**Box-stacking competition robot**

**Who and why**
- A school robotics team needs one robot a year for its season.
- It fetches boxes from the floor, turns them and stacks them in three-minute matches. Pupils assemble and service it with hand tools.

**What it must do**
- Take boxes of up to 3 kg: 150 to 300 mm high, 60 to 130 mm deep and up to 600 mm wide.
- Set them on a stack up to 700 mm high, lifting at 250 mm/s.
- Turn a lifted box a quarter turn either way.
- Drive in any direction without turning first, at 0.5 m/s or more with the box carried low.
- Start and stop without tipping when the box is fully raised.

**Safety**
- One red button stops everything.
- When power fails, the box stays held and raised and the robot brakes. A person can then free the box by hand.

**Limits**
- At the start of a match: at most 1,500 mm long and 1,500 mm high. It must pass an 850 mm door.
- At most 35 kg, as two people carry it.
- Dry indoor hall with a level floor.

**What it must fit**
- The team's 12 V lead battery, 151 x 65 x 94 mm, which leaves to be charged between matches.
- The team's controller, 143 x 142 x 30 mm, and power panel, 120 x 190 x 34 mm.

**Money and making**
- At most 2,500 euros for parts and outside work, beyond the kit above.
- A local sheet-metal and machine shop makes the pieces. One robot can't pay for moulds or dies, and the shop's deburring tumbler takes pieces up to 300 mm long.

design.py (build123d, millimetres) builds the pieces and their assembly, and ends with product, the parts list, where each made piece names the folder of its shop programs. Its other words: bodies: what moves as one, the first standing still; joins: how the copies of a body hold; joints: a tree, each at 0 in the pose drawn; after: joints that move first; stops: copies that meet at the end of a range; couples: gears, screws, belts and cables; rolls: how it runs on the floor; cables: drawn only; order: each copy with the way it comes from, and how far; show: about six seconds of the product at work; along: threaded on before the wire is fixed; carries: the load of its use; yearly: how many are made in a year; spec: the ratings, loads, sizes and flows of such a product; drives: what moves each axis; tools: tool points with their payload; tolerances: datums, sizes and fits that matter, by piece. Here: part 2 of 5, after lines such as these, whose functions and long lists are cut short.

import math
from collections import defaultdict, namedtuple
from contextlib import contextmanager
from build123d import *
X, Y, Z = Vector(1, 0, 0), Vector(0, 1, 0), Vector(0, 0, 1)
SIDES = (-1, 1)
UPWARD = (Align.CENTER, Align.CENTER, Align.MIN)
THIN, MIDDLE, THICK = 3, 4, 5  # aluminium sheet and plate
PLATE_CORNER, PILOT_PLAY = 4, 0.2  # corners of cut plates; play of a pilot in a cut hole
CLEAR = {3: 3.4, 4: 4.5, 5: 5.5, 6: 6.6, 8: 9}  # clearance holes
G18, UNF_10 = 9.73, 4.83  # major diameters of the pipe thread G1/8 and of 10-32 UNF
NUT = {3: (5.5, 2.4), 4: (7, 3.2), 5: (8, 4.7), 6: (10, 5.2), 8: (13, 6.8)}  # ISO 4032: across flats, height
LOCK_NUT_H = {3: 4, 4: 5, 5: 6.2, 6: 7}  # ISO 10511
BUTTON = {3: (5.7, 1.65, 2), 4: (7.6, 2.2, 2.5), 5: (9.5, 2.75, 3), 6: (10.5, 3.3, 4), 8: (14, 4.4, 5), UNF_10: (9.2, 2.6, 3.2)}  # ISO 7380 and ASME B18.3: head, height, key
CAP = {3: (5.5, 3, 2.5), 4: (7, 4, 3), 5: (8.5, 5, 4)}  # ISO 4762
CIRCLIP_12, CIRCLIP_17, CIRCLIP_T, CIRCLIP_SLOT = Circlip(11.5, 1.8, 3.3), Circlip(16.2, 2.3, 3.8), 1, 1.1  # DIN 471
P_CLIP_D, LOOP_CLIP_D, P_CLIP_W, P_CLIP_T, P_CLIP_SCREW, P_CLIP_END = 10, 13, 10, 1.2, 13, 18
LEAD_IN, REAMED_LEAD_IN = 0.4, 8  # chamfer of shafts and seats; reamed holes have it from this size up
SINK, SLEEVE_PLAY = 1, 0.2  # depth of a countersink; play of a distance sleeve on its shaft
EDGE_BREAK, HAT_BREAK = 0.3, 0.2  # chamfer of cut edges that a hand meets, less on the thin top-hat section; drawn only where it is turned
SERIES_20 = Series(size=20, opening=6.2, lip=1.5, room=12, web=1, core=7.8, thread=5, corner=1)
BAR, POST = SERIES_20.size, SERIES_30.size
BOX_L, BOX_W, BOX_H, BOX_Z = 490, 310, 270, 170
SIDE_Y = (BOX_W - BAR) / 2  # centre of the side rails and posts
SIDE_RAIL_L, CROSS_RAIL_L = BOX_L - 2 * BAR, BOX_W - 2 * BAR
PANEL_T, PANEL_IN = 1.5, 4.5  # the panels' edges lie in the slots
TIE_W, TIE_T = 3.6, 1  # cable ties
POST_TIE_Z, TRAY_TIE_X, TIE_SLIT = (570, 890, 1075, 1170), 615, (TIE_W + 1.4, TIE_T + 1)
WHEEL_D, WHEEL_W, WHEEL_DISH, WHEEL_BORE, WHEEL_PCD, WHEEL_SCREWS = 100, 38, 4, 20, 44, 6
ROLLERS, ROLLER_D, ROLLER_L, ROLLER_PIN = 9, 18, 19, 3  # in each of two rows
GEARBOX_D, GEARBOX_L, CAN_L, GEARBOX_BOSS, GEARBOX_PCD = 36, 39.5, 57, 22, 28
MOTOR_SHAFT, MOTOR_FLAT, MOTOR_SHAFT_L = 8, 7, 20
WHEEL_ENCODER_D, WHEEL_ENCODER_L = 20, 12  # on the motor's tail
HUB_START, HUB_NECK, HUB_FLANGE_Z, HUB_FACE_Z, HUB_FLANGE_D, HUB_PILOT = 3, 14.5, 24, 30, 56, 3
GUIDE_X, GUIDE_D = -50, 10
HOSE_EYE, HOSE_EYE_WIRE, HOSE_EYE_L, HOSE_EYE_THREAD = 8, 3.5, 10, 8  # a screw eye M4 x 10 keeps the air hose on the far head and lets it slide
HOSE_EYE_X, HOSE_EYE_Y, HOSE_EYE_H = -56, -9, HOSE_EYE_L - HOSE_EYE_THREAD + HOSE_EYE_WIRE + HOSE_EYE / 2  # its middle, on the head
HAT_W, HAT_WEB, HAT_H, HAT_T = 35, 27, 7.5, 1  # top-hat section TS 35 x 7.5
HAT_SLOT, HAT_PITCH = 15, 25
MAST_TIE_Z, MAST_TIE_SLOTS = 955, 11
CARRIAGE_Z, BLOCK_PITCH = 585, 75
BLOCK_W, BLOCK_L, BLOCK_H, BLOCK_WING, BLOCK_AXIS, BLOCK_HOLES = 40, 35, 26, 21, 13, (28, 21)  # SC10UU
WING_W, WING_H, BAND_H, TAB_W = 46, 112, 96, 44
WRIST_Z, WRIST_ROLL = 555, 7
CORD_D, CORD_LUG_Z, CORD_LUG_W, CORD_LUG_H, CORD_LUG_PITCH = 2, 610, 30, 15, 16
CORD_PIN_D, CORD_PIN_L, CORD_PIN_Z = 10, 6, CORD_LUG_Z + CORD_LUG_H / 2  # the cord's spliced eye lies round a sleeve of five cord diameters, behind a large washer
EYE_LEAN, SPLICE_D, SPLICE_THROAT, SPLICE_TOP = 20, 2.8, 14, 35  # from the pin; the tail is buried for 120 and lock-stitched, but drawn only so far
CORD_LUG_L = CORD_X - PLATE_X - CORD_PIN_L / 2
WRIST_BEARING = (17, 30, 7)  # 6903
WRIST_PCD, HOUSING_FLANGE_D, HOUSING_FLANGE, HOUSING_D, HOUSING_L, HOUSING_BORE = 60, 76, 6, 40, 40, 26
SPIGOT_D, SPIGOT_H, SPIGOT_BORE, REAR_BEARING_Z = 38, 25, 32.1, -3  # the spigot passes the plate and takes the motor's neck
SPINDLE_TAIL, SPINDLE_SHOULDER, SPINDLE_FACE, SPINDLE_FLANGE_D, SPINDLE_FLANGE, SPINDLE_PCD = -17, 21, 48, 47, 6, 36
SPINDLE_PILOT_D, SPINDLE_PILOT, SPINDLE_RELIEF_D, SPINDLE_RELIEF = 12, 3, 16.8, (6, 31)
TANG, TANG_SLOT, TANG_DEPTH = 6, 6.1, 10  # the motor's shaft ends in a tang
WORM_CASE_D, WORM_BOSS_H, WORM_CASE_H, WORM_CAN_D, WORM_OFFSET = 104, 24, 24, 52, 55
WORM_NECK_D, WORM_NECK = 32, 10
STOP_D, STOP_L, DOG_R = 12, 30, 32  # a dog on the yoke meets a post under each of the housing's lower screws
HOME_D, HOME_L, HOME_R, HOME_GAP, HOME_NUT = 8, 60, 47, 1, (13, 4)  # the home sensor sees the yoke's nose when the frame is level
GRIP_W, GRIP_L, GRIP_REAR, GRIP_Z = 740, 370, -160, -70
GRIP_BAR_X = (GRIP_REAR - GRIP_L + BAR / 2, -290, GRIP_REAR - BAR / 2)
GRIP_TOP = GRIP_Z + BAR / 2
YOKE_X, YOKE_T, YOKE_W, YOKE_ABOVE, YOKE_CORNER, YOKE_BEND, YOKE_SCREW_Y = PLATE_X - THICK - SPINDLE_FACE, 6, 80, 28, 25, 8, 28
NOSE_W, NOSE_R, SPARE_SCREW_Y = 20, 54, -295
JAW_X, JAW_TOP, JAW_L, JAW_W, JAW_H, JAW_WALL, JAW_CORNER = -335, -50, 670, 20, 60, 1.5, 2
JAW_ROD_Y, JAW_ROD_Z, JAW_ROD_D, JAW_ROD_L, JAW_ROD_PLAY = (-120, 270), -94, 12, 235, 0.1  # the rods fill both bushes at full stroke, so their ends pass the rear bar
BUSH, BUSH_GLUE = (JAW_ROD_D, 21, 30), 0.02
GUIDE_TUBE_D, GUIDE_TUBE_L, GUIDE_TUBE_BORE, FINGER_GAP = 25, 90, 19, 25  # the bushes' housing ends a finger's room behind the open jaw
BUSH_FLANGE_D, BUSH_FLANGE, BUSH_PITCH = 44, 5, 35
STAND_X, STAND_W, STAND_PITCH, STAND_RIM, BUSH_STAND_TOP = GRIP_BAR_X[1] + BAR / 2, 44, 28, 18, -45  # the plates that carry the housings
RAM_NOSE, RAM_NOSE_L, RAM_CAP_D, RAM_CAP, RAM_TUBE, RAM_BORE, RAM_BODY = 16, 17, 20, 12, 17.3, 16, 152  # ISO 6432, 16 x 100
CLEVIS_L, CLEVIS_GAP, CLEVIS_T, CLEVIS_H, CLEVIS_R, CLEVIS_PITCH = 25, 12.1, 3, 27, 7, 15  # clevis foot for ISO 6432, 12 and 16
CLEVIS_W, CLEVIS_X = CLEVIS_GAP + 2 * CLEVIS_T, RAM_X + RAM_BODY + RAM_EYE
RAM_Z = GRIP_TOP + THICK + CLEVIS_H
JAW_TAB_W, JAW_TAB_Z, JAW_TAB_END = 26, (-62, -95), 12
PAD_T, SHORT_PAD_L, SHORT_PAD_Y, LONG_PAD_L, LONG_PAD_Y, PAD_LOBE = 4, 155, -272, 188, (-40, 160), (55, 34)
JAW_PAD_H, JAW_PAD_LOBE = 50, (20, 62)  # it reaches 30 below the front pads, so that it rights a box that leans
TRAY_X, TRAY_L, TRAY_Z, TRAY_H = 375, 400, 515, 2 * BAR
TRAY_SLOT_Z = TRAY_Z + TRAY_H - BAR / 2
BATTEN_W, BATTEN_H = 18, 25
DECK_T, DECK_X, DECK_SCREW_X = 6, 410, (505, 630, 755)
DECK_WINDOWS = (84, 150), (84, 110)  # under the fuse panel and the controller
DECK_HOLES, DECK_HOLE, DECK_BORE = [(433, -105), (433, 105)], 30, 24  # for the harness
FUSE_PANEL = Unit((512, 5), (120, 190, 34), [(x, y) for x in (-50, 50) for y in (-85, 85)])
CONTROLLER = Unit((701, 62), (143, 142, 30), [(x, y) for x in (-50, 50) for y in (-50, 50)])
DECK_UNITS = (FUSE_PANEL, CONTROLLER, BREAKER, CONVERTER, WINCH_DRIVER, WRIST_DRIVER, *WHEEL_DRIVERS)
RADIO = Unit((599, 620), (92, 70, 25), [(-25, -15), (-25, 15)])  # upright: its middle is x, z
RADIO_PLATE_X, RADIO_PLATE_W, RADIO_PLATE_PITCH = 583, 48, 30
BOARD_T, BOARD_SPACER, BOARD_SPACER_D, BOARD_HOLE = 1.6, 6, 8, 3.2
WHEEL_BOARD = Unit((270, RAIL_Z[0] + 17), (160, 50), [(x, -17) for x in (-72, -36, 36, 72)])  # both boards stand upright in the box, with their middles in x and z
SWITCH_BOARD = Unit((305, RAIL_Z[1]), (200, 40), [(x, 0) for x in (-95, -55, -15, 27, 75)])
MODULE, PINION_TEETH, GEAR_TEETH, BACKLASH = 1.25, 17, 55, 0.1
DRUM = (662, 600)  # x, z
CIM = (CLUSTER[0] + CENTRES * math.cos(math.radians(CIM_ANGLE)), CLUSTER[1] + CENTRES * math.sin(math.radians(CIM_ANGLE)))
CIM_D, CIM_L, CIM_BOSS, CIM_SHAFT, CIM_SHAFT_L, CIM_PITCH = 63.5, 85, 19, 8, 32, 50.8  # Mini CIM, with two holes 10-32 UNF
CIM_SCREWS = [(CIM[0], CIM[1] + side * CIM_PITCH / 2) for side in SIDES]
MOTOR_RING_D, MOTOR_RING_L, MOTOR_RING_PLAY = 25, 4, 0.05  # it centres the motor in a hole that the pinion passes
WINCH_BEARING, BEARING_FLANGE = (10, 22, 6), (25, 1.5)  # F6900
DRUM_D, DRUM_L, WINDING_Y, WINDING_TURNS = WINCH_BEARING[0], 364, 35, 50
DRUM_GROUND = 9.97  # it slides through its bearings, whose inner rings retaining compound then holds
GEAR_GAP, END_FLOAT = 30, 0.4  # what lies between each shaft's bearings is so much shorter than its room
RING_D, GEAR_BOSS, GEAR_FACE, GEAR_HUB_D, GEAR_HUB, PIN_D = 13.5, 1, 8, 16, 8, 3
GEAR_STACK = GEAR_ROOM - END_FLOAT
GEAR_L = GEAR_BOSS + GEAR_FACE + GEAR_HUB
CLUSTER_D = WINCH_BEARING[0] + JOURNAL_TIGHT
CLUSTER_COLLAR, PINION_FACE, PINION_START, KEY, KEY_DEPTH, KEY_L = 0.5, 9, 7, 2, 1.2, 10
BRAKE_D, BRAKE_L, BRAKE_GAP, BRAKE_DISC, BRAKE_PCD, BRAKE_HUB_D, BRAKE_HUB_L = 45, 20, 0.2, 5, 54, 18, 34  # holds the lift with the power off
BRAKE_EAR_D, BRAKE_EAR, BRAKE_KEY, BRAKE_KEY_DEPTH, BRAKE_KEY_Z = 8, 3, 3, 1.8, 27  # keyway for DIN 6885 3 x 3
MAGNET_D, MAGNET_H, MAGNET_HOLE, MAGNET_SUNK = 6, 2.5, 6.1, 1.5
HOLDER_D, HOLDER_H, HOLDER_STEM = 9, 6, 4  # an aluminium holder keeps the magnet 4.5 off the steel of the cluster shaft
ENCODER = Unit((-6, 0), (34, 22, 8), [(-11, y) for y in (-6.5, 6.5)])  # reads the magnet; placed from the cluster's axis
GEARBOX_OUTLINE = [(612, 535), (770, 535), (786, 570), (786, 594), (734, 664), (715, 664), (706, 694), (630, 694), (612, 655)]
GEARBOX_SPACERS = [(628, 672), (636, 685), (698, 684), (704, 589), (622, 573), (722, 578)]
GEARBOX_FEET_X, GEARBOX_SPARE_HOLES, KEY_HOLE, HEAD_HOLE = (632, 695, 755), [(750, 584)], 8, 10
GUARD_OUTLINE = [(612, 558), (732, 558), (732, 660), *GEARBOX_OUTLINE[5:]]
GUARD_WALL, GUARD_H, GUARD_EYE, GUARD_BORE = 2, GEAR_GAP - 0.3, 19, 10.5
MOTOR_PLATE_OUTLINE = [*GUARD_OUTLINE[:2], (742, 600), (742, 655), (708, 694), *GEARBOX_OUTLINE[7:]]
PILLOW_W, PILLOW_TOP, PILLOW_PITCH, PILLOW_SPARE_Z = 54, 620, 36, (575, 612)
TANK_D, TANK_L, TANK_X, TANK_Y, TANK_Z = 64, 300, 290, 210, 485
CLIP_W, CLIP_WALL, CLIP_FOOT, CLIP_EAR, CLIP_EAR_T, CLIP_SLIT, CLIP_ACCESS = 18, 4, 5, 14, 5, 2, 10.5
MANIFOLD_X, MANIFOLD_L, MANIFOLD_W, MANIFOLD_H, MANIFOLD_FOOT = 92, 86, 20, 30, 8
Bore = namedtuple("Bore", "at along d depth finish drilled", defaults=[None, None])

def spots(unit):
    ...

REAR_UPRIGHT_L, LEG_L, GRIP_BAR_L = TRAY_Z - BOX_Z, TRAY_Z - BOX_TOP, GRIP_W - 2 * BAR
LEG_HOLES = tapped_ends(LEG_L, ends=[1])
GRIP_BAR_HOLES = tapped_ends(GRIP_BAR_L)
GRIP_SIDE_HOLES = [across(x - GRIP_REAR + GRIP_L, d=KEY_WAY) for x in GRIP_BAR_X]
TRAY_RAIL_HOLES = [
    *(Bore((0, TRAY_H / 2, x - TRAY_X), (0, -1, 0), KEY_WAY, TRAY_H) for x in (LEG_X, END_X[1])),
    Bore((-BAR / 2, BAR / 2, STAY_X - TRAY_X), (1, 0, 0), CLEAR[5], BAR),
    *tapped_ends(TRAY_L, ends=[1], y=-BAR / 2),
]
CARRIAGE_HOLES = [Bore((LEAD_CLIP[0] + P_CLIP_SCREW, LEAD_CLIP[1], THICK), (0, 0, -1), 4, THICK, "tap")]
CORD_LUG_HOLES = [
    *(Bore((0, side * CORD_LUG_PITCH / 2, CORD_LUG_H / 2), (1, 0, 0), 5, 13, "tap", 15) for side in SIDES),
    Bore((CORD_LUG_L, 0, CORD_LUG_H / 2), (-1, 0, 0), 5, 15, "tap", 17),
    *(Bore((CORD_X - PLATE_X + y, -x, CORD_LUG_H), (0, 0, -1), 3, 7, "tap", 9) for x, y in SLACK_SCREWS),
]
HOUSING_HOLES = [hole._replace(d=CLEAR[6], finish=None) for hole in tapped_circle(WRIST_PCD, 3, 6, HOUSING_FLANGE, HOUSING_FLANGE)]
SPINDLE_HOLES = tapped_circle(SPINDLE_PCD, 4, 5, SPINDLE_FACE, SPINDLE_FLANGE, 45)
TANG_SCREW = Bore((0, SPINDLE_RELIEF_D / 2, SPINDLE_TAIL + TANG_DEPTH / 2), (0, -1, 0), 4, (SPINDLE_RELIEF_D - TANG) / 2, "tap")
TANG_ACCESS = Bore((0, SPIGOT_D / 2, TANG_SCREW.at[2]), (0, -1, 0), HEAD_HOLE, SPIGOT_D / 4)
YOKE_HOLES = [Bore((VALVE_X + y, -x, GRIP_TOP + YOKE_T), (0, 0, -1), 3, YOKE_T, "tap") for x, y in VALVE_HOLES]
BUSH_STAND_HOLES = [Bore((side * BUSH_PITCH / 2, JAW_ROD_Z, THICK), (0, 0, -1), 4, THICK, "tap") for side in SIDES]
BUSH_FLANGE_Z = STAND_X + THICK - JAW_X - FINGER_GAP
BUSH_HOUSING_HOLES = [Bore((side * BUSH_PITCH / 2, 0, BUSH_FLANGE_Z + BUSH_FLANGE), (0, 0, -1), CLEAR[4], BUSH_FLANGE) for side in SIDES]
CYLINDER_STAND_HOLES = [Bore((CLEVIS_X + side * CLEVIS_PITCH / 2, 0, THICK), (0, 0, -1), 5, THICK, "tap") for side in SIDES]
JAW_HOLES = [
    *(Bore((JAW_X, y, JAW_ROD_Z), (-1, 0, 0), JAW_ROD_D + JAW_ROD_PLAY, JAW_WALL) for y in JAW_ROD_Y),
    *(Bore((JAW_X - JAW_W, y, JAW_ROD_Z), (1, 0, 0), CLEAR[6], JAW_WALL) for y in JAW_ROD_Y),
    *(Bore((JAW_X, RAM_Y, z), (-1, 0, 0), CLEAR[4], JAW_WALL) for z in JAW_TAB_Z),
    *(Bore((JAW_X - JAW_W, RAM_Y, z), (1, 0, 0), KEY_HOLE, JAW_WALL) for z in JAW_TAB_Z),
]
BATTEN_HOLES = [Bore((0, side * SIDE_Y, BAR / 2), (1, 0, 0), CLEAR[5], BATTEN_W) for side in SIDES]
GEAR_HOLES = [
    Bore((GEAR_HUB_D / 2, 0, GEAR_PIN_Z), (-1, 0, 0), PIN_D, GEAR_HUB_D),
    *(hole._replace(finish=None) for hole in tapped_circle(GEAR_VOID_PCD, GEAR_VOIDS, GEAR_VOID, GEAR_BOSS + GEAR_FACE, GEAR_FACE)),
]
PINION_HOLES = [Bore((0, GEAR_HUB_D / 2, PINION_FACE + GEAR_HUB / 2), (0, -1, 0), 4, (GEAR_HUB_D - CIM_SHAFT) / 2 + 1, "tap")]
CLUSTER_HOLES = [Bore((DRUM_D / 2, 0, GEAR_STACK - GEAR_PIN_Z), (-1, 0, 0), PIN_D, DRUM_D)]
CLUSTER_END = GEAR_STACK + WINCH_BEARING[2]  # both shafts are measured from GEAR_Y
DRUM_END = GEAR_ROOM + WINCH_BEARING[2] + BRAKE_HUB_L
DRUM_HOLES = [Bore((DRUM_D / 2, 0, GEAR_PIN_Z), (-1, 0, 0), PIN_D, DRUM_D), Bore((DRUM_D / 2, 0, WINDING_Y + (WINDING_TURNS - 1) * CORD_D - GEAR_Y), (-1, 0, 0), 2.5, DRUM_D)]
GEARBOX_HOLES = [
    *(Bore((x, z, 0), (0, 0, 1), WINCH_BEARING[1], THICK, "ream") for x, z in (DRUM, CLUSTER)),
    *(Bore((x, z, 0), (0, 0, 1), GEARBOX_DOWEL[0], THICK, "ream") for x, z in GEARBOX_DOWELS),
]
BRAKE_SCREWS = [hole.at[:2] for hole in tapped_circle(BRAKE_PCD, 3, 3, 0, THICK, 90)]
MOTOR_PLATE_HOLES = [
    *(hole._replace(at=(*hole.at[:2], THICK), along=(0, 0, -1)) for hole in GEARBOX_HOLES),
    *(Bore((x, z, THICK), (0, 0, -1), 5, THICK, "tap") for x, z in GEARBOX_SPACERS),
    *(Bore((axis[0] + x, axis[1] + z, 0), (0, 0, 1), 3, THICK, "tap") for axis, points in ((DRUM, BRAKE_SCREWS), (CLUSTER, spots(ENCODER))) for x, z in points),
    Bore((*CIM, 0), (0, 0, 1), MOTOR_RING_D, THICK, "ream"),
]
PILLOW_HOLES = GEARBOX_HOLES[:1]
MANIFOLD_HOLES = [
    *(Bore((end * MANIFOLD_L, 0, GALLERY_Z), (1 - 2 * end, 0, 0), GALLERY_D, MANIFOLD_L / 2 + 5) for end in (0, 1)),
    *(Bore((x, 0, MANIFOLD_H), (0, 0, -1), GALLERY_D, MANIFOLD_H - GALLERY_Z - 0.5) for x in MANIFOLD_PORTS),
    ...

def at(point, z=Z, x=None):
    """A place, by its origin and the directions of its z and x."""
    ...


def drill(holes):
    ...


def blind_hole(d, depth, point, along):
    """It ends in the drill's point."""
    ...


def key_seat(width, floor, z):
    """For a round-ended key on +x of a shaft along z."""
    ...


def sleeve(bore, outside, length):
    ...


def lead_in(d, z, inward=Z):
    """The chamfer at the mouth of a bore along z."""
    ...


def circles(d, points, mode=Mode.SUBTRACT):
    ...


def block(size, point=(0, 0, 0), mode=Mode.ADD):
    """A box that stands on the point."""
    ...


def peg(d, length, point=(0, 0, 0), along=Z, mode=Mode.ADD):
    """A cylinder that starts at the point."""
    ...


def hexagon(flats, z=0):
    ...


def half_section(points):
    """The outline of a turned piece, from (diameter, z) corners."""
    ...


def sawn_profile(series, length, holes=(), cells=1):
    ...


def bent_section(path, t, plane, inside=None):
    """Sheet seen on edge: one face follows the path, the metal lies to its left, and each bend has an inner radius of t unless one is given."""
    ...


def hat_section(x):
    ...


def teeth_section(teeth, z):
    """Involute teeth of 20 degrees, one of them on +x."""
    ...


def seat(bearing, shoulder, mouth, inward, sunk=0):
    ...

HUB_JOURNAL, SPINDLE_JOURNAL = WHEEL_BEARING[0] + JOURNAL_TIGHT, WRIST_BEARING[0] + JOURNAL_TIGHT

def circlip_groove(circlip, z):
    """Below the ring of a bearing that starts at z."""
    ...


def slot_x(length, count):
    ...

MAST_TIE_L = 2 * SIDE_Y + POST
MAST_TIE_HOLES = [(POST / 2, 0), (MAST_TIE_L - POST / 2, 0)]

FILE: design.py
def make_mast_tie():
    with BuildPart() as tie:
        extrude(hat_section(0), amount=MAST_TIE_L, dir=X)
        with BuildSketch():
            with Locations(*((x, 0) for x in slot_x(MAST_TIE_L, MAST_TIE_SLOTS))):
                SlotOverall(HAT_SLOT, CLEAR[5])
            circles(CLEAR[5], MAST_TIE_HOLES, Mode.ADD)
        extrude(amount=HAT_T, mode=Mode.SUBTRACT)
    return tie.part


# ---------------------------------------------------------------- carriage and wrist

BLOCKS = [(side * SIDE_Y, CARRIAGE_Z + level * BLOCK_PITCH / 2) for side in SIDES for level in SIDES]
BLOCK_SCREWS = [(y + i * BLOCK_HOLES[0] / 2, z + j * BLOCK_HOLES[1] / 2) for y, z in BLOCKS for i in SIDES for j in SIDES]
CORD_LUG_SCREWS = [(side * CORD_LUG_PITCH / 2, CORD_PIN_Z) for side in SIDES]


def make_carriage_plate():
    """x across the robot, y its height."""
    with BuildPart() as plate:
        with BuildSketch() as face:
            with Locations((0, WRIST_Z)):
                Rectangle(2 * SIDE_Y - POST - 4, BAND_H)  # it passes between the foot plates
                Rectangle(TAB_W, CORD_PIN_Z + CORD_LUG_H - WRIST_Z, align=(Align.CENTER, Align.MIN))
            with Locations(*((side * SIDE_Y, CARRIAGE_Z) for side in SIDES)):
                Rectangle(WING_W, WING_H)
            fillet(face.vertices(), PLATE_CORNER)
            with Locations(*((side * (SIDE_Y - WING_W - 17), WRIST_Z) for side in SIDES)):
                RectangleRounded(56, BAND_H - 44, 10, mode=Mode.SUBTRACT)  # lightening windows
            circles(SPIGOT_D + PILOT_PLAY, [(0, WRIST_Z)])
            circles(CLEAR[HOME_D], [(0, WRIST_Z + HOME_R)])
            circles(CLEAR[6], [(hole.at[1], WRIST_Z + hole.at[0]) for hole in HOUSING_HOLES])
            circles(CLEAR[5], BLOCK_SCREWS + CORD_LUG_SCREWS)
        extrude(amount=THICK)
        drill(CARRIAGE_HOLES)
    return plate.part


def make_cord_lug():
    """The back lies on x = 0, the underside on z = 0."""
    with BuildPart() as lug:
        block((CORD_LUG_L, CORD_LUG_W, CORD_LUG_H), (CORD_LUG_L / 2, 0, 0))
        drill(CORD_LUG_HOLES)
    return lug.part


HOUSING_FRONT = [(HOUSING_D - 2 * LEAD_IN, HOUSING_L), (HOUSING_D, HOUSING_L - LEAD_IN), (HOUSING_D, HOUSING_FLANGE), (HOUSING_FLANGE_D - 2 * EDGE_BREAK, HOUSING_FLANGE), (HOUSING_FLANGE_D, HOUSING_FLANGE - EDGE_BREAK)]
HOUSING_REAR = [(SPIGOT_D - 2 * LEAD_IN, -SPIGOT_H), (SPIGOT_D, LEAD_IN - SPIGOT_H), (SPIGOT_D, 0), (HOUSING_FLANGE_D - 2 * EDGE_BREAK, 0), (HOUSING_FLANGE_D, EDGE_BREAK)]
FRONT_SEAT = seat(WRIST_BEARING, HOUSING_BORE, HOUSING_L, -1)
REAR_SEAT = [(SPIGOT_BORE + 2 * LEAD_IN, -SPIGOT_H), (SPIGOT_BORE, LEAD_IN - SPIGOT_H), (SPIGOT_BORE, REAR_BEARING_Z), *seat(WRIST_BEARING, HOUSING_BORE, REAR_BEARING_Z, 1)]


def make_wrist_housing():
    with BuildPart() as housing:
        revolve(half_section([*HOUSING_REAR, *HOUSING_FRONT[::-1], *FRONT_SEAT, *REAR_SEAT[::-1]]), Axis.Z)
        drill([*HOUSING_HOLES, TANG_ACCESS])
    return housing.part


SPINDLE_CIRCLIP = REAR_BEARING_Z - CIRCLIP_SLOT
SPINDLE_REAR = [
    *[(SPINDLE_RELIEF_D - 2 * LEAD_IN, SPINDLE_TAIL), (SPINDLE_RELIEF_D, SPINDLE_TAIL + LEAD_IN), (SPINDLE_RELIEF_D, SPINDLE_CIRCLIP - 3), (SPINDLE_JOURNAL, SPINDLE_CIRCLIP - 2)],
    *[(SPINDLE_JOURNAL, HOUSING_L), (SPINDLE_SHOULDER, HOUSING_L), (SPINDLE_SHOULDER, SPINDLE_FACE - SPINDLE_FLANGE), (SPINDLE_FLANGE_D, SPINDLE_FACE - SPINDLE_FLANGE)],
]
SPINDLE_FRONT = [(SPINDLE_PILOT_D - 2 * LEAD_IN, SPINDLE_FACE + SPINDLE_PILOT), (SPINDLE_PILOT_D, SPINDLE_FACE + SPINDLE_PILOT - LEAD_IN), (SPINDLE_PILOT_D, SPINDLE_FACE), (SPINDLE_FLANGE_D, SPINDLE_FACE)]


def make_wrist_spindle():
    with BuildPart() as spindle:
        revolve(half_section([(0, SPINDLE_TAIL), *SPINDLE_REAR, *SPINDLE_FRONT[::-1], (0, SPINDLE_FACE + SPINDLE_PILOT)]), Axis.Z)
        circlip_groove(CIRCLIP_17, REAR_BEARING_Z)
        revolve(half_section([(d, z) for d, ends in ((SPINDLE_RELIEF_D, SPINDLE_RELIEF), (SPINDLE_SHOULDER, SPINDLE_RELIEF[::-1])) for z in ends]), Axis.Z, mode=Mode.SUBTRACT)
        block((2 * WRIST_BEARING[0], TANG_SLOT, TANG_DEPTH), (0, 0, SPINDLE_TAIL), Mode.SUBTRACT)
        drill([*SPINDLE_HOLES, TANG_SCREW])
    return spindle.part


SPINDLE_SPACER = (WRIST_BEARING[0] + SLEEVE_PLAY, SPINDLE_SHOULDER, HOUSING_L - REAR_BEARING_Z - 2 * WRIST_BEARING[2])


def make_spindle_spacer():
    return sleeve(*SPINDLE_SPACER)


# ---------------------------------------------------------------- gripper


def make_gripper_bar():
    return sawn_profile(SERIES_20, GRIP_BAR_L, GRIP_BAR_HOLES)


def make_gripper_side():
    return sawn_profile(SERIES_20, GRIP_L, GRIP_SIDE_HOLES)


YOKE_SCREWS = [(x, side * YOKE_SCREW_Y) for x in GRIP_BAR_X[1:] for side in SIDES]


def make_wrist_yoke():
    """An angle from the spindle's flange to the tops of the rear and middle bars."""
    with BuildPart() as yoke:
        extrude(bent_section([(GRIP_BAR_X[1] - BAR / 2, GRIP_TOP), (YOKE_X, GRIP_TOP), (YOKE_X, YOKE_ABOVE)], YOKE_T, Plane.XZ, YOKE_BEND), amount=YOKE_W / 2, both=True)
        fillet(yoke.edges().filter_by(Axis.X).group_by(Axis.Z)[-1], YOKE_CORNER)
        fillet(yoke.edges().filter_by(Axis.Z).group_by(Axis.X)[0], PLATE_CORNER)
        with BuildSketch(Plane.YZ.offset(YOKE_X)) as nose:
            Rectangle(NOSE_W, NOSE_R, align=(Align.CENTER, Align.MIN))
            fillet(nose.vertices(), PLATE_CORNER)
        extrude(amount=-YOKE_T)
        with BuildSketch(Plane.YZ.offset(YOKE_X)):
            Circle((SPINDLE_PILOT_D + PILOT_PLAY) / 2)
            circles(CLEAR[6], [(0, DOG_R)], Mode.ADD)
            with PolarLocations(SPINDLE_PCD / 2, 4, 45):
                Circle(CLEAR[5] / 2)
        extrude(amount=-YOKE_T, mode=Mode.SUBTRACT)
        drill([*(Bore((x, y, GRIP_TOP), (0, 0, 1), CLEAR[5], YOKE_T) for x, y in YOKE_SCREWS), *YOKE_HOLES])
    return yoke.part


def make_bush_stand():
    """A plate on the middle bar's rear face: x across, y the height in the gripper."""
    with BuildPart() as plate:
        with BuildSketch() as face:
            with Locations((0, BUSH_STAND_TOP)):
                Rectangle(STAND_W, BUSH_STAND_TOP - JAW_ROD_Z + STAND_RIM, align=(Align.CENTER, Align.MAX))
            fillet(face.vertices(), PLATE_CORNER)
            circles(GUIDE_TUBE_D + PILOT_PLAY, [(0, JAW_ROD_Z)])
            circles(CLEAR[5], [(side * STAND_PITCH / 2, GRIP_Z) for side in SIDES])
        extrude(amount=THICK)
        drill(BUSH_STAND_HOLES)
    return plate.part


def guide_tube_end(mouth, inward, flange_z):
    """The outside of one end of the housing up to its flange, and the bush's seat in that end."""
    outside = [(GUIDE_TUBE_D - 2 * LEAD_IN, mouth), (GUIDE_TUBE_D, mouth + inward * LEAD_IN), (GUIDE_TUBE_D, flange_z), (BUSH_FLANGE_D, flange_z)]
    return outside, seat((BUSH[0], BUSH[1] + BUSH_GLUE, BUSH[2]), GUIDE_TUBE_BORE, mouth, inward)


TUBE_FRONT, TUBE_FRONT_SEAT = guide_tube_end(0, 1, BUSH_FLANGE_Z)
TUBE_REAR, TUBE_REAR_SEAT = guide_tube_end(GUIDE_TUBE_L, -1, BUSH_FLANGE_Z + BUSH_FLANGE)


def make_bush_housing():
    with BuildPart() as housing:
        revolve(half_section([*TUBE_FRONT, *TUBE_REAR[::-1], *TUBE_REAR_SEAT, *TUBE_FRONT_SEAT[::-1]]), Axis.Z)
        drill(BUSH_HOUSING_HOLES)
    return housing.part


def make_cylinder_stand():
    """A strap on the middle and rear bars, with x as in the robot; its tail carries the clevis foot."""
    front = GRIP_BAR_X[1] - BAR / 2
    with BuildPart() as strap:
        with BuildSketch():
            with Locations((front, 0)):
                RectangleRounded(CLEVIS_X + CLEVIS_PITCH - front, BAR, PLATE_CORNER, align=(Align.MIN, Align.CENTER))
            circles(CLEAR[5], [(x, 0) for x in GRIP_BAR_X[1:]])
        extrude(amount=THICK)
        drill(CYLINDER_STAND_HOLES)
    return strap.part


def make_jaw():
    with BuildPart() as jaw:
        with BuildSketch(Plane.XZ):
            with Locations((JAW_X - JAW_W / 2, JAW_TOP - JAW_H / 2)):
                RectangleRounded(JAW_W, JAW_H, JAW_CORNER)
                RectangleRounded(JAW_W - 2 * JAW_WALL, JAW_H - 2 * JAW_WALL, JAW_CORNER - JAW_WALL, mode=Mode.SUBTRACT)
        extrude(amount=JAW_L / 2, both=True)
        drill(JAW_HOLES)
    return jaw.part


def make_jaw_tab():
    with BuildPart() as tab:
        with BuildSketch() as face:
            with Locations((0, JAW_TAB_Z[1] - JAW_TAB_END)):
                Rectangle(JAW_TAB_W, RAM_Z - JAW_TAB_Z[1] + 2 * JAW_TAB_END, align=(Align.CENTER, Align.MIN))
            fillet(face.vertices(), PLATE_CORNER)
            circles(CLEAR[6], [(0, RAM_Z)])
            circles(CLEAR[4], [(0, z) for z in JAW_TAB_Z])
        extrude(amount=MIDDLE)
    return tab.part


def make_jaw_pad():
    with BuildPart() as pad:
        with BuildSketch():
            with Locations((-JAW_L / 2, JAW_TOP - JAW_H)):
                Rectangle(JAW_L, JAW_PAD_H, align=Align.MIN)
                Rectangle(*JAW_PAD_LOBE, align=Align.MIN)
            circles(BUTTON[6][0] + 1.5, [(y, JAW_ROD_Z) for y in JAW_ROD_Y])  # room for the screw heads
        extrude(amount=PAD_T)
    return pad.part


def make_short_pad():
    with BuildPart() as pad:
        with BuildSketch():
            Rectangle(SHORT_PAD_L, BAR, align=(Align.MIN, Align.MAX))
        extrude(amount=PAD_T)
    return pad.part


def make_long_pad():
    with BuildPart() as pad:
        with BuildSketch():
            Rectangle(LONG_PAD_L, BAR, align=(Align.MIN, Align.MAX))
            with Locations((LONG_PAD_L, 0)):
                Rectangle(*PAD_LOBE, align=Align.MAX)
        extrude(amount=PAD_T)
    return pad.part


# ---------------------------------------------------------------- tray


def make_tray_leg():
    return sawn_profile(SERIES_20, LEG_L, LEG_HOLES)


def make_tray_rail():
    return sawn_profile(SERIES_20, TRAY_L, TRAY_RAIL_HOLES, cells=2)


def make_tray_batten():
    with BuildPart() as batten:
        block((BATTEN_W, BOX_W, BATTEN_H), (BATTEN_W / 2, 0, 0))
        drill(BATTEN_HOLES)
    return batten.part


def make_tray_deck():
    with BuildPart() as deck:
        with BuildSketch():
            with Locations((DECK_X, 0)):
                Rectangle(TRAY_X + TRAY_L + BATTEN_W - DECK_X, BOX_W, align=(Align.MIN, Align.CENTER))
            with Locations(*((BOX_L + 1, side * BOX_W / 2) for side in SIDES)):
                Rectangle(BOX_L, 2 * BAR + 2, align=(Align.MAX, Align.CENTER), mode=Mode.SUBTRACT)  # it slides in between the rear uprights
            circles(CLEAR[5], [(x, side * SIDE_Y) for x in DECK_SCREW_X for side in SIDES])
            circles(CLEAR[4], [p for unit in DECK_UNITS for p in spots(unit)])
            for unit, window in zip((FUSE_PANEL, CONTROLLER), DECK_WINDOWS):
                with Locations(unit.at):
                    RectangleRounded(*window, 15, mode=Mode.SUBTRACT)
            circles(DECK_HOLE, DECK_HOLES)
            with Locations((TRAY_TIE_X, -CROSS_RAIL_L / 2 + 2)):
                Rectangle(6, 6, mode=Mode.SUBTRACT)  # for the tie round the near rail
        extrude(amount=DECK_T)
    return deck.part


def make_radio_plate():
    with BuildPart() as plate:
        with BuildSketch() as face:
            with Locations((RADIO_PLATE_X, TRAY_SLOT_Z - BAR / 2)):
                Rectangle(RADIO_PLATE_W, RADIO.at[1] + 25 - TRAY_SLOT_Z + BAR / 2, align=(Align.CENTER, Align.MIN))
            fillet(face.vertices(), PLATE_CORNER)
            circles(CLEAR[5], [(RADIO_PLATE_X + side * RADIO_PLATE_PITCH / 2, TRAY_SLOT_Z) for side in SIDES])
            circles(CLEAR[4], spots(RADIO))
        extrude(amount=THIN)
    return plate.part


def board(unit):
    with BuildPart() as laminate:
        with BuildSketch():
            Rectangle(*unit.size)
            circles(BOARD_HOLE, unit.screws)
        extrude(amount=BOARD_T)
    return laminate.part


def make_wheel_board():
    return board(WHEEL_BOARD)


def make_switch_board():
    return board(SWITCH_BOARD)

# ---------------------------------------------------------------- winch; its plates have x as in the robot and y for the height


def make_gearbox_plate():
    with BuildPart() as plate:
        with BuildSketch() as face:
            Polygon(*GEARBOX_OUTLINE, align=None)
            fillet(face.vertices(), PLATE_CORNER)
            circles(CLEAR[5], GEARBOX_SPACERS + [(x, TRAY_SLOT_Z) for x in GEARBOX_FEET_X])
            circles(KEY_HOLE, [CIM, *GEARBOX_SPARE_HOLES])
            circles(HEAD_HOLE, CIM_SCREWS)  # the motor's screws go in and out through these
        extrude(amount=THICK)
        drill(GEARBOX_HOLES)
    return plate.part


def make_motor_plate():
    with BuildPart() as plate:
        with BuildSketch() as face:
            Polygon(*MOTOR_PLATE_OUTLINE, align=None)
            fillet(face.vertices(), PLATE_CORNER)
            circles(CLEAR[5], CIM_SCREWS)
        extrude(amount=THICK)
        drill(MOTOR_PLATE_HOLES)
    return plate.part


MOTOR_RING = (CIM_BOSS + MOTOR_RING_PLAY, MOTOR_RING_D - MOTOR_RING_PLAY, MOTOR_RING_L)


def make_motor_ring():
    return sleeve(*MOTOR_RING)


def make_gear_guard():
    """A wall round the gears, between the two plates; its eyes go over the lower spacers."""
    with BuildPart() as guard:
        with BuildSketch() as wall:
            Polygon(*GUARD_OUTLINE, align=None)
            fillet(wall.vertices(), PLATE_CORNER)
            offset(amount=-GUARD_WALL, mode=Mode.SUBTRACT)
            circles(GUARD_EYE, GEARBOX_SPACERS[-2:], Mode.ADD)
            circles(GUARD_BORE, GEARBOX_SPACERS[-2:])
        extrude(amount=GUARD_H)
    return guard.part


def make_bearing_plate():
    with BuildPart() as plate:
        with BuildSketch() as face:
            with Locations((DRUM[0], TRAY_SLOT_Z - BAR / 2)):
                Rectangle(PILLOW_W, PILLOW_TOP - TRAY_SLOT_Z + BAR / 2, align=(Align.CENTER, Align.MIN))
            fillet(face.vertices(), PLATE_CORNER)
            circles(CLEAR[5], [(DRUM[0] + side * PILLOW_PITCH / 2, z) for side in SIDES for z in (TRAY_SLOT_Z, *PILLOW_SPARE_Z)])
        extrude(amount=THICK)
        drill(PILLOW_HOLES)
    return plate.part


DRUM_KEY_FLOOR, DRUM_KEY_Z = DRUM_D / 2 - BRAKE_KEY_DEPTH, GEAR_GAP + THICK - BEARING_FLANGE[1] + BRAKE_KEY_Z


def make_winch_shaft():
    with BuildPart() as shaft:
        peg(DRUM_GROUND, DRUM_L, (0, 0, DRUM_END - DRUM_L))
        chamfer(shaft.edges().filter_by(GeomType.CIRCLE), LEAD_IN)
        key_seat(BRAKE_KEY, DRUM_KEY_FLOOR, DRUM_KEY_Z)
        drill(DRUM_HOLES)
    return shaft.part


def make_winch_gear():
    with BuildPart() as gear:
        extrude(teeth_section(GEAR_TEETH, GEAR_BOSS), amount=GEAR_FACE, dir=Z)
        peg(RING_D, GEAR_BOSS)
        peg(GEAR_HUB_D, GEAR_HUB, (0, 0, GEAR_BOSS + GEAR_FACE))
        peg(DRUM_D, GEAR_L, mode=Mode.SUBTRACT)
        lead_in(DRUM_D, 0)
        lead_in(DRUM_D, GEAR_L, -Z)
        drill(GEAR_HOLES)
    return gear.part


CLUSTER_SHOULDER, HOLDER_HOLE = GEAR_STACK - GEAR_L, HOLDER_STEM + 0.5


def make_cluster_shaft():
    journal = WINCH_BEARING[2]
    with BuildPart() as shaft:
        peg(CLUSTER_D, CLUSTER_END + journal, (0, 0, -journal))
        chamfer(shaft.edges().filter_by(GeomType.CIRCLE), LEAD_IN)
        peg(RING_D, CLUSTER_COLLAR)
        extrude(teeth_section(PINION_TEETH, CLUSTER_COLLAR), amount=CLUSTER_SHOULDER - CLUSTER_COLLAR, dir=Z)
        blind_hole(MAGNET_HOLE, HOLDER_HOLE, (0, 0, CLUSTER_END), -Z)
        drill(CLUSTER_HOLES)
    return shaft.part


HOLDER_OUTSIDE = [(MAGNET_D - 2 * LEAD_IN, -HOLDER_STEM), (MAGNET_D, LEAD_IN - HOLDER_STEM), (MAGNET_D, 0), (HOLDER_D, 0), (HOLDER_D, HOLDER_H)]


def make_magnet_holder():
    """Its shoulder lies on z = 0."""
    with BuildPart() as holder:
        revolve(half_section([(0, -HOLDER_STEM), *HOLDER_OUTSIDE, (0, HOLDER_H)]), Axis.Z)
        blind_hole(MAGNET_HOLE, MAGNET_SUNK, (0, 0, HOLDER_H), -Z)
    return holder.part


KEYWAY_TOP = CIM_SHAFT / 2 + 1


def make_motor_pinion():
    with BuildPart() as pinion:
        extrude(teeth_section(PINION_TEETH, 0), amount=PINION_FACE, dir=Z)
        peg(GEAR_HUB_D, GEAR_HUB, (0, 0, PINION_FACE))
        with BuildSketch():
            Circle(CIM_SHAFT / 2)
            Rectangle(KEYWAY_TOP, KEY, align=(Align.MIN, Align.CENTER))  # keyway for DIN 6885 2 x 2
        extrude(amount=PINION_FACE + GEAR_HUB, mode=Mode.SUBTRACT)
        lead_in(CIM_SHAFT, 0)
        lead_in(CIM_SHAFT, PINION_FACE + GEAR_HUB, -Z)
        drill(PINION_HOLES)
    return pinion.part


SHAFT_SLEEVE = (DRUM_D + SLEEVE_PLAY, RING_D, GEAR_STACK - GEAR_L)


def make_shaft_sleeve():
    return sleeve(*SHAFT_SLEEVE)


# ---------------------------------------------------------------- air supply


def make_air_manifold():
    with BuildPart() as manifold:
        block((MANIFOLD_L, MANIFOLD_W, MANIFOLD_H), (MANIFOLD_L / 2, 0, 0))
        drill(MANIFOLD_HOLES)  # ports G1/8
    return manifold.part


CLIP_REACH = TANK_Y - BOX_W / 2
CLIP_SCREW_X = TANK_D / 2 + CLIP_WALL + CLIP_EAR / 2


def make_tank_clip():
    """A slit ring about z, with its ears on +x and its foot on -y."""
    with BuildPart() as clip:
        with BuildSketch():
            Circle(TANK_D / 2 + CLIP_WALL)
            Rectangle(BAR + 4, CLIP_REACH, align=(Align.CENTER, Align.MAX))
            Rectangle(CLIP_SCREW_X + CLIP_EAR / 2, 2 * CLIP_EAR_T + CLIP_SLIT, align=(Align.MIN, Align.CENTER))
            Circle(TANK_D / 2, mode=Mode.SUBTRACT)
            Rectangle(TANK_D, CLIP_SLIT, align=(Align.MIN, Align.CENTER), mode=Mode.SUBTRACT)
        extrude(amount=CLIP_W / 2, both=True)
        drill([Bore((0, -CLIP_REACH, 0), (0, 1, 0), CLEAR[5], CLIP_FOOT), Bore((0, CLIP_FOOT - CLIP_REACH, 0), (0, 1, 0), CLIP_ACCESS, 2 * CLIP_REACH), Bore((CLIP_SCREW_X, -BAR / 2, 0), (0, 1, 0), CLEAR[4], BAR)])
    return clip.part


# ---------------------------------------------------------------- bought: standard parts


def shank(d, length):
    tip = min(0.12 * d, 0.6)
    return [(0, -length), (d - 2 * tip, -length), (d, tip - length), (d, 0)]


def make_button_screw(d, length):
    head, height, key = BUTTON[d]
    with BuildPart() as screw:
        with BuildSketch(Plane.XZ):
            with BuildLine():
                Polyline((0.2 * head, height), (0, height), *((w / 2, z) for w, z in shank(d, length)), (head / 2, 0), (head / 2, 0.15 * height))
                RadiusArc((head / 2, 0.15 * height), (0.2 * head, height), -0.6 * head)
            make_face()
        revolve(axis=Axis.Z)
        extrude(hexagon(key, height), amount=-0.6 * height, mode=Mode.SUBTRACT)
    return screw.part


def make_cap_screw(d, length):
    head, height, key = CAP[d]
    with BuildPart() as screw:
        revolve(half_section([*shank(d, length), (head, 0), (head, 0.9 * height), (head - 0.2 * height, height), (0, height)]), Axis.Z)
        extrude(hexagon(key, height), amount=-0.55 * height, mode=Mode.SUBTRACT)
    return screw.part


def make_set_screw(d, length):
    with BuildPart() as screw:
        revolve(half_section([*shank(d, length), (0, 0)]), Axis.Z)
        extrude(hexagon(d / 2), amount=-0.39 * length, mode=Mode.SUBTRACT)
    return screw.part


def make_threaded_rod(d, length):
    with BuildPart() as rod:
        revolve(half_section([*shank(d, length), (0, 0)]), Axis.Z)
    return rod.part


def make_nut(d, flats=None, height=None):
    flats, height = (flats, height) if flats else NUT[d]
    corner, bevel = flats / math.cos(math.pi / 6), 0.06 * flats
    with BuildPart() as nut:
        extrude(hexagon(flats), amount=height)
        revolve(half_section([(d, 0), (flats, 0), (corner + 0.1, bevel), (corner + 0.1, height - bevel), (flats, height), (d, height)]), Axis.Z, mode=Mode.INTERSECT)
    return nut.part


def make_lock_nut(d):
    flats, height = NUT[d]
    with BuildPart() as nut:
        add(make_nut(d))
        revolve(half_section([(d, height), (0.94 * flats, height), (0.94 * flats, LOCK_NUT_H[d] - 0.5), (0.8 * flats, LOCK_NUT_H[d]), (d, LOCK_NUT_H[d])]), Axis.Z)
    return nut.part


def make_wing_nut():
    with BuildPart() as nut:
        Cone(5, 4, 6.5, align=UPWARD)
        with BuildSketch(Plane.XZ):
            Polygon((4, 2.3), (9.5, 6), (12.5, 11.5), (8.5, 13), (4, 6.5), align=None)
            mirror(about=Plane.YZ)
        extrude(amount=1, both=True)
        peg(5, 6.5, mode=Mode.SUBTRACT)
    return nut.part


def make_dowel(d, length):
    with BuildPart() as pin:
        peg(d, length)
        chamfer(pin.edges().filter_by(GeomType.CIRCLE), 0.1 * d)
    return pin.part


def make_ring(bore, outside, width):
    """Washers, spacers and the rings of bearings."""
    with BuildPart() as ring:
        peg(outside, width)
        peg(bore, width, mode=Mode.SUBTRACT)
    return ring.part


def race(bearing):
    return bearing[0] + 0.32 * (bearing[1] - bearing[0])


def make_inner_ring(bearing):
    with BuildPart() as ring:
        add(make_ring(bearing[0], race(bearing), bearing[2]))
        chamfer(ring.edges().filter_by(GeomType.CIRCLE).group_by(SortBy.RADIUS)[0], 0.3)
    return ring.part


def make_outer_ring(bearing, flange=None):
    with BuildPart() as ring:
        peg(bearing[1], bearing[2])
        chamfer(ring.edges().filter_by(GeomType.CIRCLE), 0.3)
        if flange:
            peg(*flange)
        peg(race(bearing) + 0.4, bearing[2], mode=Mode.SUBTRACT)
    return ring.part


HAMMER = {20: (10, 5.8, 3.1, 1, 1.3), 30: (16, 7.8, 4.2, 1.8, 1.6)}  # length, width, thickness, bevel, neck


def make_hammer_nut(size, d):
    """Turned and tight: its shoulders lie on z = 0 and the slot runs along x."""
    length, width, thickness, bevel, neck = HAMMER[size]
    with BuildPart() as nut:
        with Locations((0, 0, -thickness)):
            Box(width, length, thickness, align=UPWARD)
        chamfer(nut.edges().filter_by(Axis.X).group_by(Axis.Z)[0], bevel)
        block((width, width, neck))
        Cylinder(d / 2, 4 * thickness, mode=Mode.SUBTRACT)
    return nut.part


def make_circlip(size):
    inner, shift = size.groove / 2, 0.2 * size.back
    with BuildPart() as ring:
        with BuildSketch():
            with Locations((0, shift)):
                Circle(inner + size.back - shift)
            with Locations((0, -0.6 * inner)):
                Rectangle(2.65 * size.lug, inner, align=(Align.CENTER, Align.MAX))
            Circle(inner + size.lug, mode=Mode.INTERSECT)
            Circle(inner, mode=Mode.SUBTRACT)
            Rectangle(0.8 * size.lug, 2 * inner, align=(Align.CENTER, Align.MAX), mode=Mode.SUBTRACT)
            circles(1.7, [(side * 0.85 * size.lug, -inner - 0.3 * size.lug) for side in SIDES])
        extrude(amount=CIRCLIP_T)
    return ring.part


def make_spring_pin():
    with BuildPart() as pin:
        peg(PIN_D, GEAR_HUB_D)
        chamfer(pin.edges().filter_by(GeomType.CIRCLE), 0.3)
        peg(0.6 * PIN_D, GEAR_HUB_D, mode=Mode.SUBTRACT)
        block((PIN_D / 2, 0.3, GEAR_HUB_D), (PIN_D / 2, 0, 0), Mode.SUBTRACT)
    return pin.part


def make_key(size):
    with BuildPart() as key:
        with BuildSketch():
            SlotOverall(KEY_L, size)
        extrude(amount=size)
    return key.part


def make_ground_shaft(d, length, thread=None):
    with BuildPart() as shaft:
        peg(d, length)
        chamfer(shaft.edges().filter_by(GeomType.CIRCLE), LEAD_IN)
        if thread:
            peg(thread, 3 * thread, mode=Mode.SUBTRACT)
    return shaft.part


def make_cable_tie(wide, high):
    """Drawn tight round a bar along z, with its head on +x."""
    with BuildPart() as tie:
        with BuildSketch():
            RectangleRounded(wide + 2 * TIE_T, high + 2 * TIE_T, 1.5)
            RectangleRounded(wide, high, 0.5, mode=Mode.SUBTRACT)
        extrude(amount=TIE_W / 2, both=True)
        with Locations((wide / 2 + 2.5, high / 2 - 4, 0)):
            Box(4, 5.5, TIE_W + 2)
    return tie.part


def make_panel_gasket(length):
    """It fills the slot on +y behind the panel, which lies on +x, and hooks under the lip."""
    mouth, floor, lip, panel = BAR / 2, SERIES_20.core / 2, SERIES_20.opening / 2, SERIES_20.opening / 2 - PANEL_T
    with BuildPart() as gasket:
        with BuildSketch():
            Polygon((panel, mouth), (-lip, mouth), (-lip, mouth - SERIES_20.lip), (-lip - 1.4, mouth - SERIES_20.lip), (SERIES_20.web - floor, floor), (panel, floor), align=None)
        extrude(amount=length / 2, both=True)
    return gasket.part


def make_grommet(hole, bore, sheet):
    lip = hole + 5
    with BuildPart() as grommet:
        revolve(half_section([(bore, -2), (lip - 2, -2), (lip, 0), (hole, 0), (hole, sheet), (lip, sheet), (lip - 2, sheet + 2), (bore, sheet + 2)]), Axis.Z)
    return grommet.part


def clip_axis(d):
    return d / 2 + P_CLIP_T


def make_p_clip(d):
    """Drawn shut. It lies on z = 0, the leads run along y, and its screw is on +x."""
    with BuildPart() as clip:
        with BuildSketch(Plane.XZ):
            circles(2 * clip_axis(d), [(0, clip_axis(d))], Mode.ADD)
            Rectangle(P_CLIP_END, 2 * P_CLIP_T, align=Align.MIN)
            circles(d, [(0, clip_axis(d))])
        extrude(amount=P_CLIP_W / 2, both=True)
        fillet(clip.edges().filter_by(Axis.Z).group_by(Axis.X)[-1], 0.4 * P_CLIP_W)
        peg(4.4, 2 * P_CLIP_T, (P_CLIP_SCREW, 0, 0), mode=Mode.SUBTRACT)
    return clip.part


def make_hose_eye():
    """Its thread ends on z = 0, and the hose runs along y."""
    bend = (HOSE_EYE + HOSE_EYE_WIRE) / 2
    foot, gap = HOSE_EYE_H - bend, math.degrees(math.asin(0.8 * HOSE_EYE_WIRE / bend))
    with BuildPart() as eye:
        peg(4, HOSE_EYE_THREAD, along=-Z)
        chamfer(eye.edges().group_by(Axis.Z)[0], LEAD_IN)
        peg(HOSE_EYE_WIRE, foot)
        with Locations((0, 0, foot)):
            Sphere(HOSE_EYE_WIRE / 2)
        with Locations(Location((0, 0, HOSE_EYE_H), (90, 0, 0))):
            Torus(bend, HOSE_EYE_WIRE / 2, major_angle=360 - gap, rotation=(0, 0, -90))
    return eye.part


def make_ball_bush_block():
    """Its seat lies on z = 0 and the shaft runs along y."""
    with BuildPart() as housing:
        with BuildSketch(Plane.XZ):
            with BuildLine():
                Polyline((0, 0), (BLOCK_W / 2, 0), (BLOCK_W / 2, BLOCK_WING), (8.5, BLOCK_WING), (6.5, BLOCK_H), (0, BLOCK_H), close=True)
            make_face()
            mirror(about=Plane.YZ)
        extrude(amount=BLOCK_L / 2, both=True)
        peg(GUIDE_D + 0.04, BLOCK_L, (0, -BLOCK_L / 2, BLOCK_AXIS), Y, Mode.SUBTRACT)
        for end in SIDES:
            peg(19, 3, (0, end * BLOCK_L / 2, BLOCK_AXIS), Y * -end, Mode.SUBTRACT)
        with GridLocations(*BLOCK_HOLES, 2, 2):
            Cylinder(4.3 / 2, BLOCK_H, align=UPWARD, mode=Mode.SUBTRACT)
            Cylinder(5 / 2, 12, align=UPWARD, mode=Mode.SUBTRACT)
    return housing.part


def make_ball_bush():
    bore, outside, length = BUSH
    with BuildPart() as bush:
        peg(outside, length)
        chamfer(bush.edges().filter_by(GeomType.CIRCLE), 0.3)
        peg(bore + 0.04, length, mode=Mode.SUBTRACT)
    return bush.part


# ---------------------------------------------------------------- bought: wheels and motors

ROLLER_R = (WHEEL_D - ROLLER_D) / 2
ROLLER_PLACES = [Rot(0, 0, -90 + (k + row / 2) * 360 / ROLLERS) * at((ROLLER_R, 0, (row + 0.5) * WHEEL_W / 2), Y, X) for row in (0, 1) for k in range(ROLLERS)]
WHEEL_SEAT = WHEEL_W - WHEEL_DISH  # under the heads of its screws


def make_omni_wheel():
    with BuildPart() as frame:
        peg(WHEEL_D - 6, WHEEL_W)
        chamfer(frame.edges().filter_by(GeomType.CIRCLE), 4)
        with Locations(*ROLLER_PLACES):
            Box(ROLLER_D + 1, WHEEL_W / 2, ROLLER_L + 1, mode=Mode.SUBTRACT)
            Cylinder(ROLLER_PIN / 2, ROLLER_L + 5, mode=Mode.SUBTRACT)
        peg(WHEEL_BORE, WHEEL_W, mode=Mode.SUBTRACT)
        for z in (0, WHEEL_SEAT):
            peg(HUB_FLANGE_D + 1, WHEEL_DISH, (0, 0, z), mode=Mode.SUBTRACT)
        with PolarLocations(WHEEL_PCD / 2, WHEEL_SCREWS, 30):
            Cylinder(CLEAR[4] / 2, WHEEL_W, align=UPWARD, mode=Mode.SUBTRACT)
    return frame.part


def make_omni_roller():
    half = ROLLER_L / 2
    end = math.sqrt((WHEEL_D / 2) ** 2 - half**2) - ROLLER_R
    with BuildPart() as roller:
        with BuildSketch(Plane.XZ):
            with BuildLine():
                Polyline((end, -half), (0, -half), (0, half), (end, half))
                ThreePointArc((end, half), (ROLLER_D / 2, 0), (end, -half))
            make_face()
        revolve(axis=Axis.Z)
        Cylinder(ROLLER_PIN / 2, ROLLER_L + 5)
    return roller.part


MOTOR_TAIL = -GEARBOX_L - CAN_L


def make_wheel_motor():
    with BuildPart() as motor:
        peg(GEARBOX_D, GEARBOX_L, along=-Z)
        peg(GEARBOX_D - 0.2, CAN_L, (0, 0, -GEARBOX_L), -Z)
        fillet(motor.edges().group_by(Axis.Z)[0], 1)
        with BuildSketch(Plane.XY.offset(-8), Plane.XY.offset(2 - GEARBOX_L)):
            Circle(GEARBOX_D / 2)
            Circle(GEARBOX_D / 2 - 0.4, mode=Mode.SUBTRACT)
        extrude(amount=0.5, mode=Mode.SUBTRACT)  # joints of cover, ring gear and motor flange
        peg(GEARBOX_BOSS - 0.04, 2.5)
        peg(11.5, 2, (0, 0, MOTOR_TAIL), -Z)
        for side in SIDES:
            block((0.5, 3.2, 6), (side * 12, 0, MOTOR_TAIL - 6))  # terminals
        with PolarLocations(GEARBOX_PCD / 2, 4, 45):
            Cylinder(3 / 2, 14, mode=Mode.SUBTRACT)
        Cylinder(MOTOR_SHAFT / 2 + 0.1, 14, mode=Mode.SUBTRACT)
    return motor.part


def make_wheel_encoder():
    with BuildPart() as cap:
        peg(WHEEL_ENCODER_D, WHEEL_ENCODER_L, (0, 0, MOTOR_TAIL), -Z)
        fillet(cap.edges().group_by(Axis.Z)[0], 1.5)
        peg(12, 3, (0, 0, MOTOR_TAIL), -Z, Mode.SUBTRACT)
    return cap.part


def make_wheel_motor_shaft():
    with BuildPart() as shaft:
        peg(MOTOR_SHAFT, MOTOR_SHAFT_L + 7, (0, 0, -7))
        chamfer(shaft.edges().group_by(Axis.Z)[-1], LEAD_IN)
        block((MOTOR_SHAFT, MOTOR_SHAFT, 15), (MOTOR_FLAT, 0, MOTOR_SHAFT_L - 15), Mode.SUBTRACT)
    return shaft.part


def make_winch_motor():
    """Its face lies on z = 0, its two screws on x."""
    with BuildPart() as motor:
        peg(CIM_D, CIM_L, along=-Z)
        fillet(motor.edges().group_by(Axis.Z)[0], 4)
        with BuildSketch(Plane.XY.offset(-12), Plane.XY.offset(14 - CIM_L)):
            Circle(CIM_D / 2)
            Circle(CIM_D / 2 - 0.5, mode=Mode.SUBTRACT)
        extrude(amount=0.8, mode=Mode.SUBTRACT)  # joints of the end caps
        peg(CIM_BOSS, 2.5)
        peg(22, 3, (0, 0, -CIM_L), -Z)
        for side in SIDES:
            peg(UNF_10, 10, (side * CIM_PITCH / 2, 0, 0), -Z, Mode.SUBTRACT)
            peg(7, 2, (0, side * 24, -CIM_L), -Z)  # tie bolts
            peg(7, 3, (-20, side * 6, -CIM_L), -Z)  # lead outlets
        peg(CIM_SHAFT + 0.2, 22.5, (0, 0, -20), mode=Mode.SUBTRACT)
    return motor.part


KEY_Z = PINION_START + (PINION_FACE + GEAR_HUB) / 2


def make_winch_motor_shaft():
    with BuildPart() as shaft:
        peg(CIM_SHAFT, CIM_SHAFT_L + 20, (0, 0, -20))
        chamfer(shaft.edges().group_by(Axis.Z)[-1], LEAD_IN)
        key_seat(KEY, CIM_SHAFT / 2 - KEY_DEPTH, KEY_Z)
    return shaft.part


def make_winch_brake():
    """Its permanent magnet pulls the disc on; the coil cancels the field and frees it."""
    with BuildPart() as brake:
        peg(BRAKE_D, BRAKE_L)
        with BuildSketch():
            with PolarLocations(BRAKE_PCD / 2 - BRAKE_EAR_D / 2, 3, 90):
                SlotCenterToCenter(BRAKE_EAR_D, BRAKE_EAR_D)
            circles(CLEAR[3], BRAKE_SCREWS)
        extrude(amount=BRAKE_EAR)
        peg(BRAKE_HUB_D, BRAKE_L, mode=Mode.SUBTRACT)
    return brake.part


BRAKE_SET_Z = BRAKE_HUB_L - 4


def make_winch_brake_hub():
    face = BRAKE_L + BRAKE_GAP
    with BuildPart() as hub:
        peg(BRAKE_D, BRAKE_DISC, (0, 0, face))
        peg(BRAKE_HUB_D, BRAKE_HUB_L - face, (0, 0, face))
        peg(DRUM_D, BRAKE_HUB_L, mode=Mode.SUBTRACT)
        block((BRAKE_KEY, 2 * (BRAKE_KEY - BRAKE_KEY_DEPTH + 0.2), BRAKE_HUB_L), (0, DRUM_D / 2, 0), Mode.SUBTRACT)  # keyway
        peg(4, BRAKE_HUB_D, (0, 0, BRAKE_SET_Z), X, Mode.SUBTRACT)
    return hub.part


def make_lift_encoder():
    """It lies on z = 0, with its chip over the origin."""
    with BuildPart() as reader:
        block(ENCODER.size, (*ENCODER.at, 0))
        fillet(reader.edges().filter_by(Axis.Z), 4)
        peg(2 * MAGNET_D, MAGNET_SUNK, mode=Mode.SUBTRACT)
        drill(Bore((*p, 0), Z, CLEAR[3], ENCODER.size[2]) for p in spots(ENCODER))
    return reader.part


def make_encoder_magnet():
    with BuildPart() as magnet:
        peg(MAGNET_D, MAGNET_H)
    return magnet.part


WORM_BACK = -WORM_BOSS_H - WORM_CASE_H
WORM_Z = -WORM_BOSS_H - WORM_CASE_H / 3
WORM_PLUG, WORM_PLUG_SIZE = (50, -33, WORM_BACK - 17), (14, 22, 36)


def make_wrist_motor():
    """The faces of its three bosses lie on z = 0; x is up, and the can hangs down beside the gear case."""
    with BuildPart() as motor:
        peg(WORM_CASE_D, WORM_CASE_H, (0, 0, WORM_BACK))
        fillet(motor.edges().group_by(Axis.Z)[-1], 5)
        peg(30, 60, (-10, -WORM_OFFSET, WORM_Z), X)  # worm tunnel
        peg(WORM_CAN_D, 70, (-10, -WORM_OFFSET, WORM_Z), -X)
        fillet(motor.edges().group_by(Axis.X)[0], 6)
        block(WORM_PLUG_SIZE, WORM_PLUG)
        peg(WORM_NECK_D, WORM_NECK, (0, 0, -WORM_BOSS_H))
        with PolarLocations(WRIST_PCD / 2, 3):
            Cylinder(7, WORM_BOSS_H, align=(Align.CENTER, Align.CENTER, Align.MAX))
            Cylinder(6 / 2, 28, mode=Mode.SUBTRACT)
        peg(12.2, 40, (0, 0, WORM_BACK + 8), mode=Mode.SUBTRACT)
        peg(WORM_CASE_D - 8, 12, (0, 0, WORM_BACK), -Z, Mode.SUBTRACT)  # room for the cover
    return motor.part


def make_wrist_motor_cover():
    with BuildPart() as cover:
        peg(WORM_CASE_D - 8, 5, (0, 0, WORM_BACK), -Z)
        chamfer(cover.edges().group_by(Axis.Z)[0], 3)
        peg(22, 6.5, (0, 0, WORM_BACK), -Z)
    return cover.part


def make_wrist_motor_shaft():
    shoulder = SPINDLE_TAIL + THICK - 0.5
    with BuildPart() as shaft:
        peg(12, shoulder + TANG_DEPTH - WORM_BACK - 8, (0, 0, WORM_BACK + 8))
        for side in SIDES:
            block((14, 4, TANG_DEPTH), (0, side * (TANG / 2 + 2), shoulder), Mode.SUBTRACT)
    return shaft.part


def make_cord_winding():
    with BuildPart() as winding:
        with BuildSketch(Plane.XZ):
            with BuildLine():
                valley = DRUM_D / 2 + 0.65 * CORD_D
                for z in range(0, WINDING_TURNS * CORD_D, CORD_D):
                    ThreePointArc((valley, z), (DRUM_D / 2 + CORD_D, z + CORD_D / 2), (valley, z + CORD_D))
                Polyline((valley, 0), (DRUM_D / 2, 0), (DRUM_D / 2, WINDING_TURNS * CORD_D), (valley, WINDING_TURNS * CORD_D))
            make_face()
        revolve(axis=Axis.Z)
    return winding.part


def make_cord_eye():
    """About its pin, which runs along y."""
    r, lean = (CORD_PIN_D + CORD_D) / 2, math.radians(EYE_LEAN)
    leg = (SPLICE_THROAT - r * math.sin(lean)) / math.cos(lean)
    with BuildPart() as eye:
        with BuildLine(Plane.XZ) as path:
            CenterArc((0, 0), r, 180 - EYE_LEAN, 180 + 2 * EYE_LEAN)
            for side in SIDES:
                PolarLine((side * r * math.cos(lean), r * math.sin(lean)), leg, 90 + side * EYE_LEAN)
        with BuildSketch(Plane(path.wire() @ 0, z_dir=path.wire() % 0)):
            Circle(CORD_D / 2)
        sweep(path=path.wire())
        revolve(half_section([(0, SPLICE_THROAT - 1), (2.8 * CORD_D, SPLICE_THROAT - 1), (SPLICE_D, SPLICE_THROAT + 4), (SPLICE_D, SPLICE_TOP), (0, SPLICE_TOP)]), Axis.Z)
    return eye.part


# ---------------------------------------------------------------- bought: air parts

RAM_PORTS = (-RAM_CAP / 2, RAM_CAP / 2 - RAM_BODY)
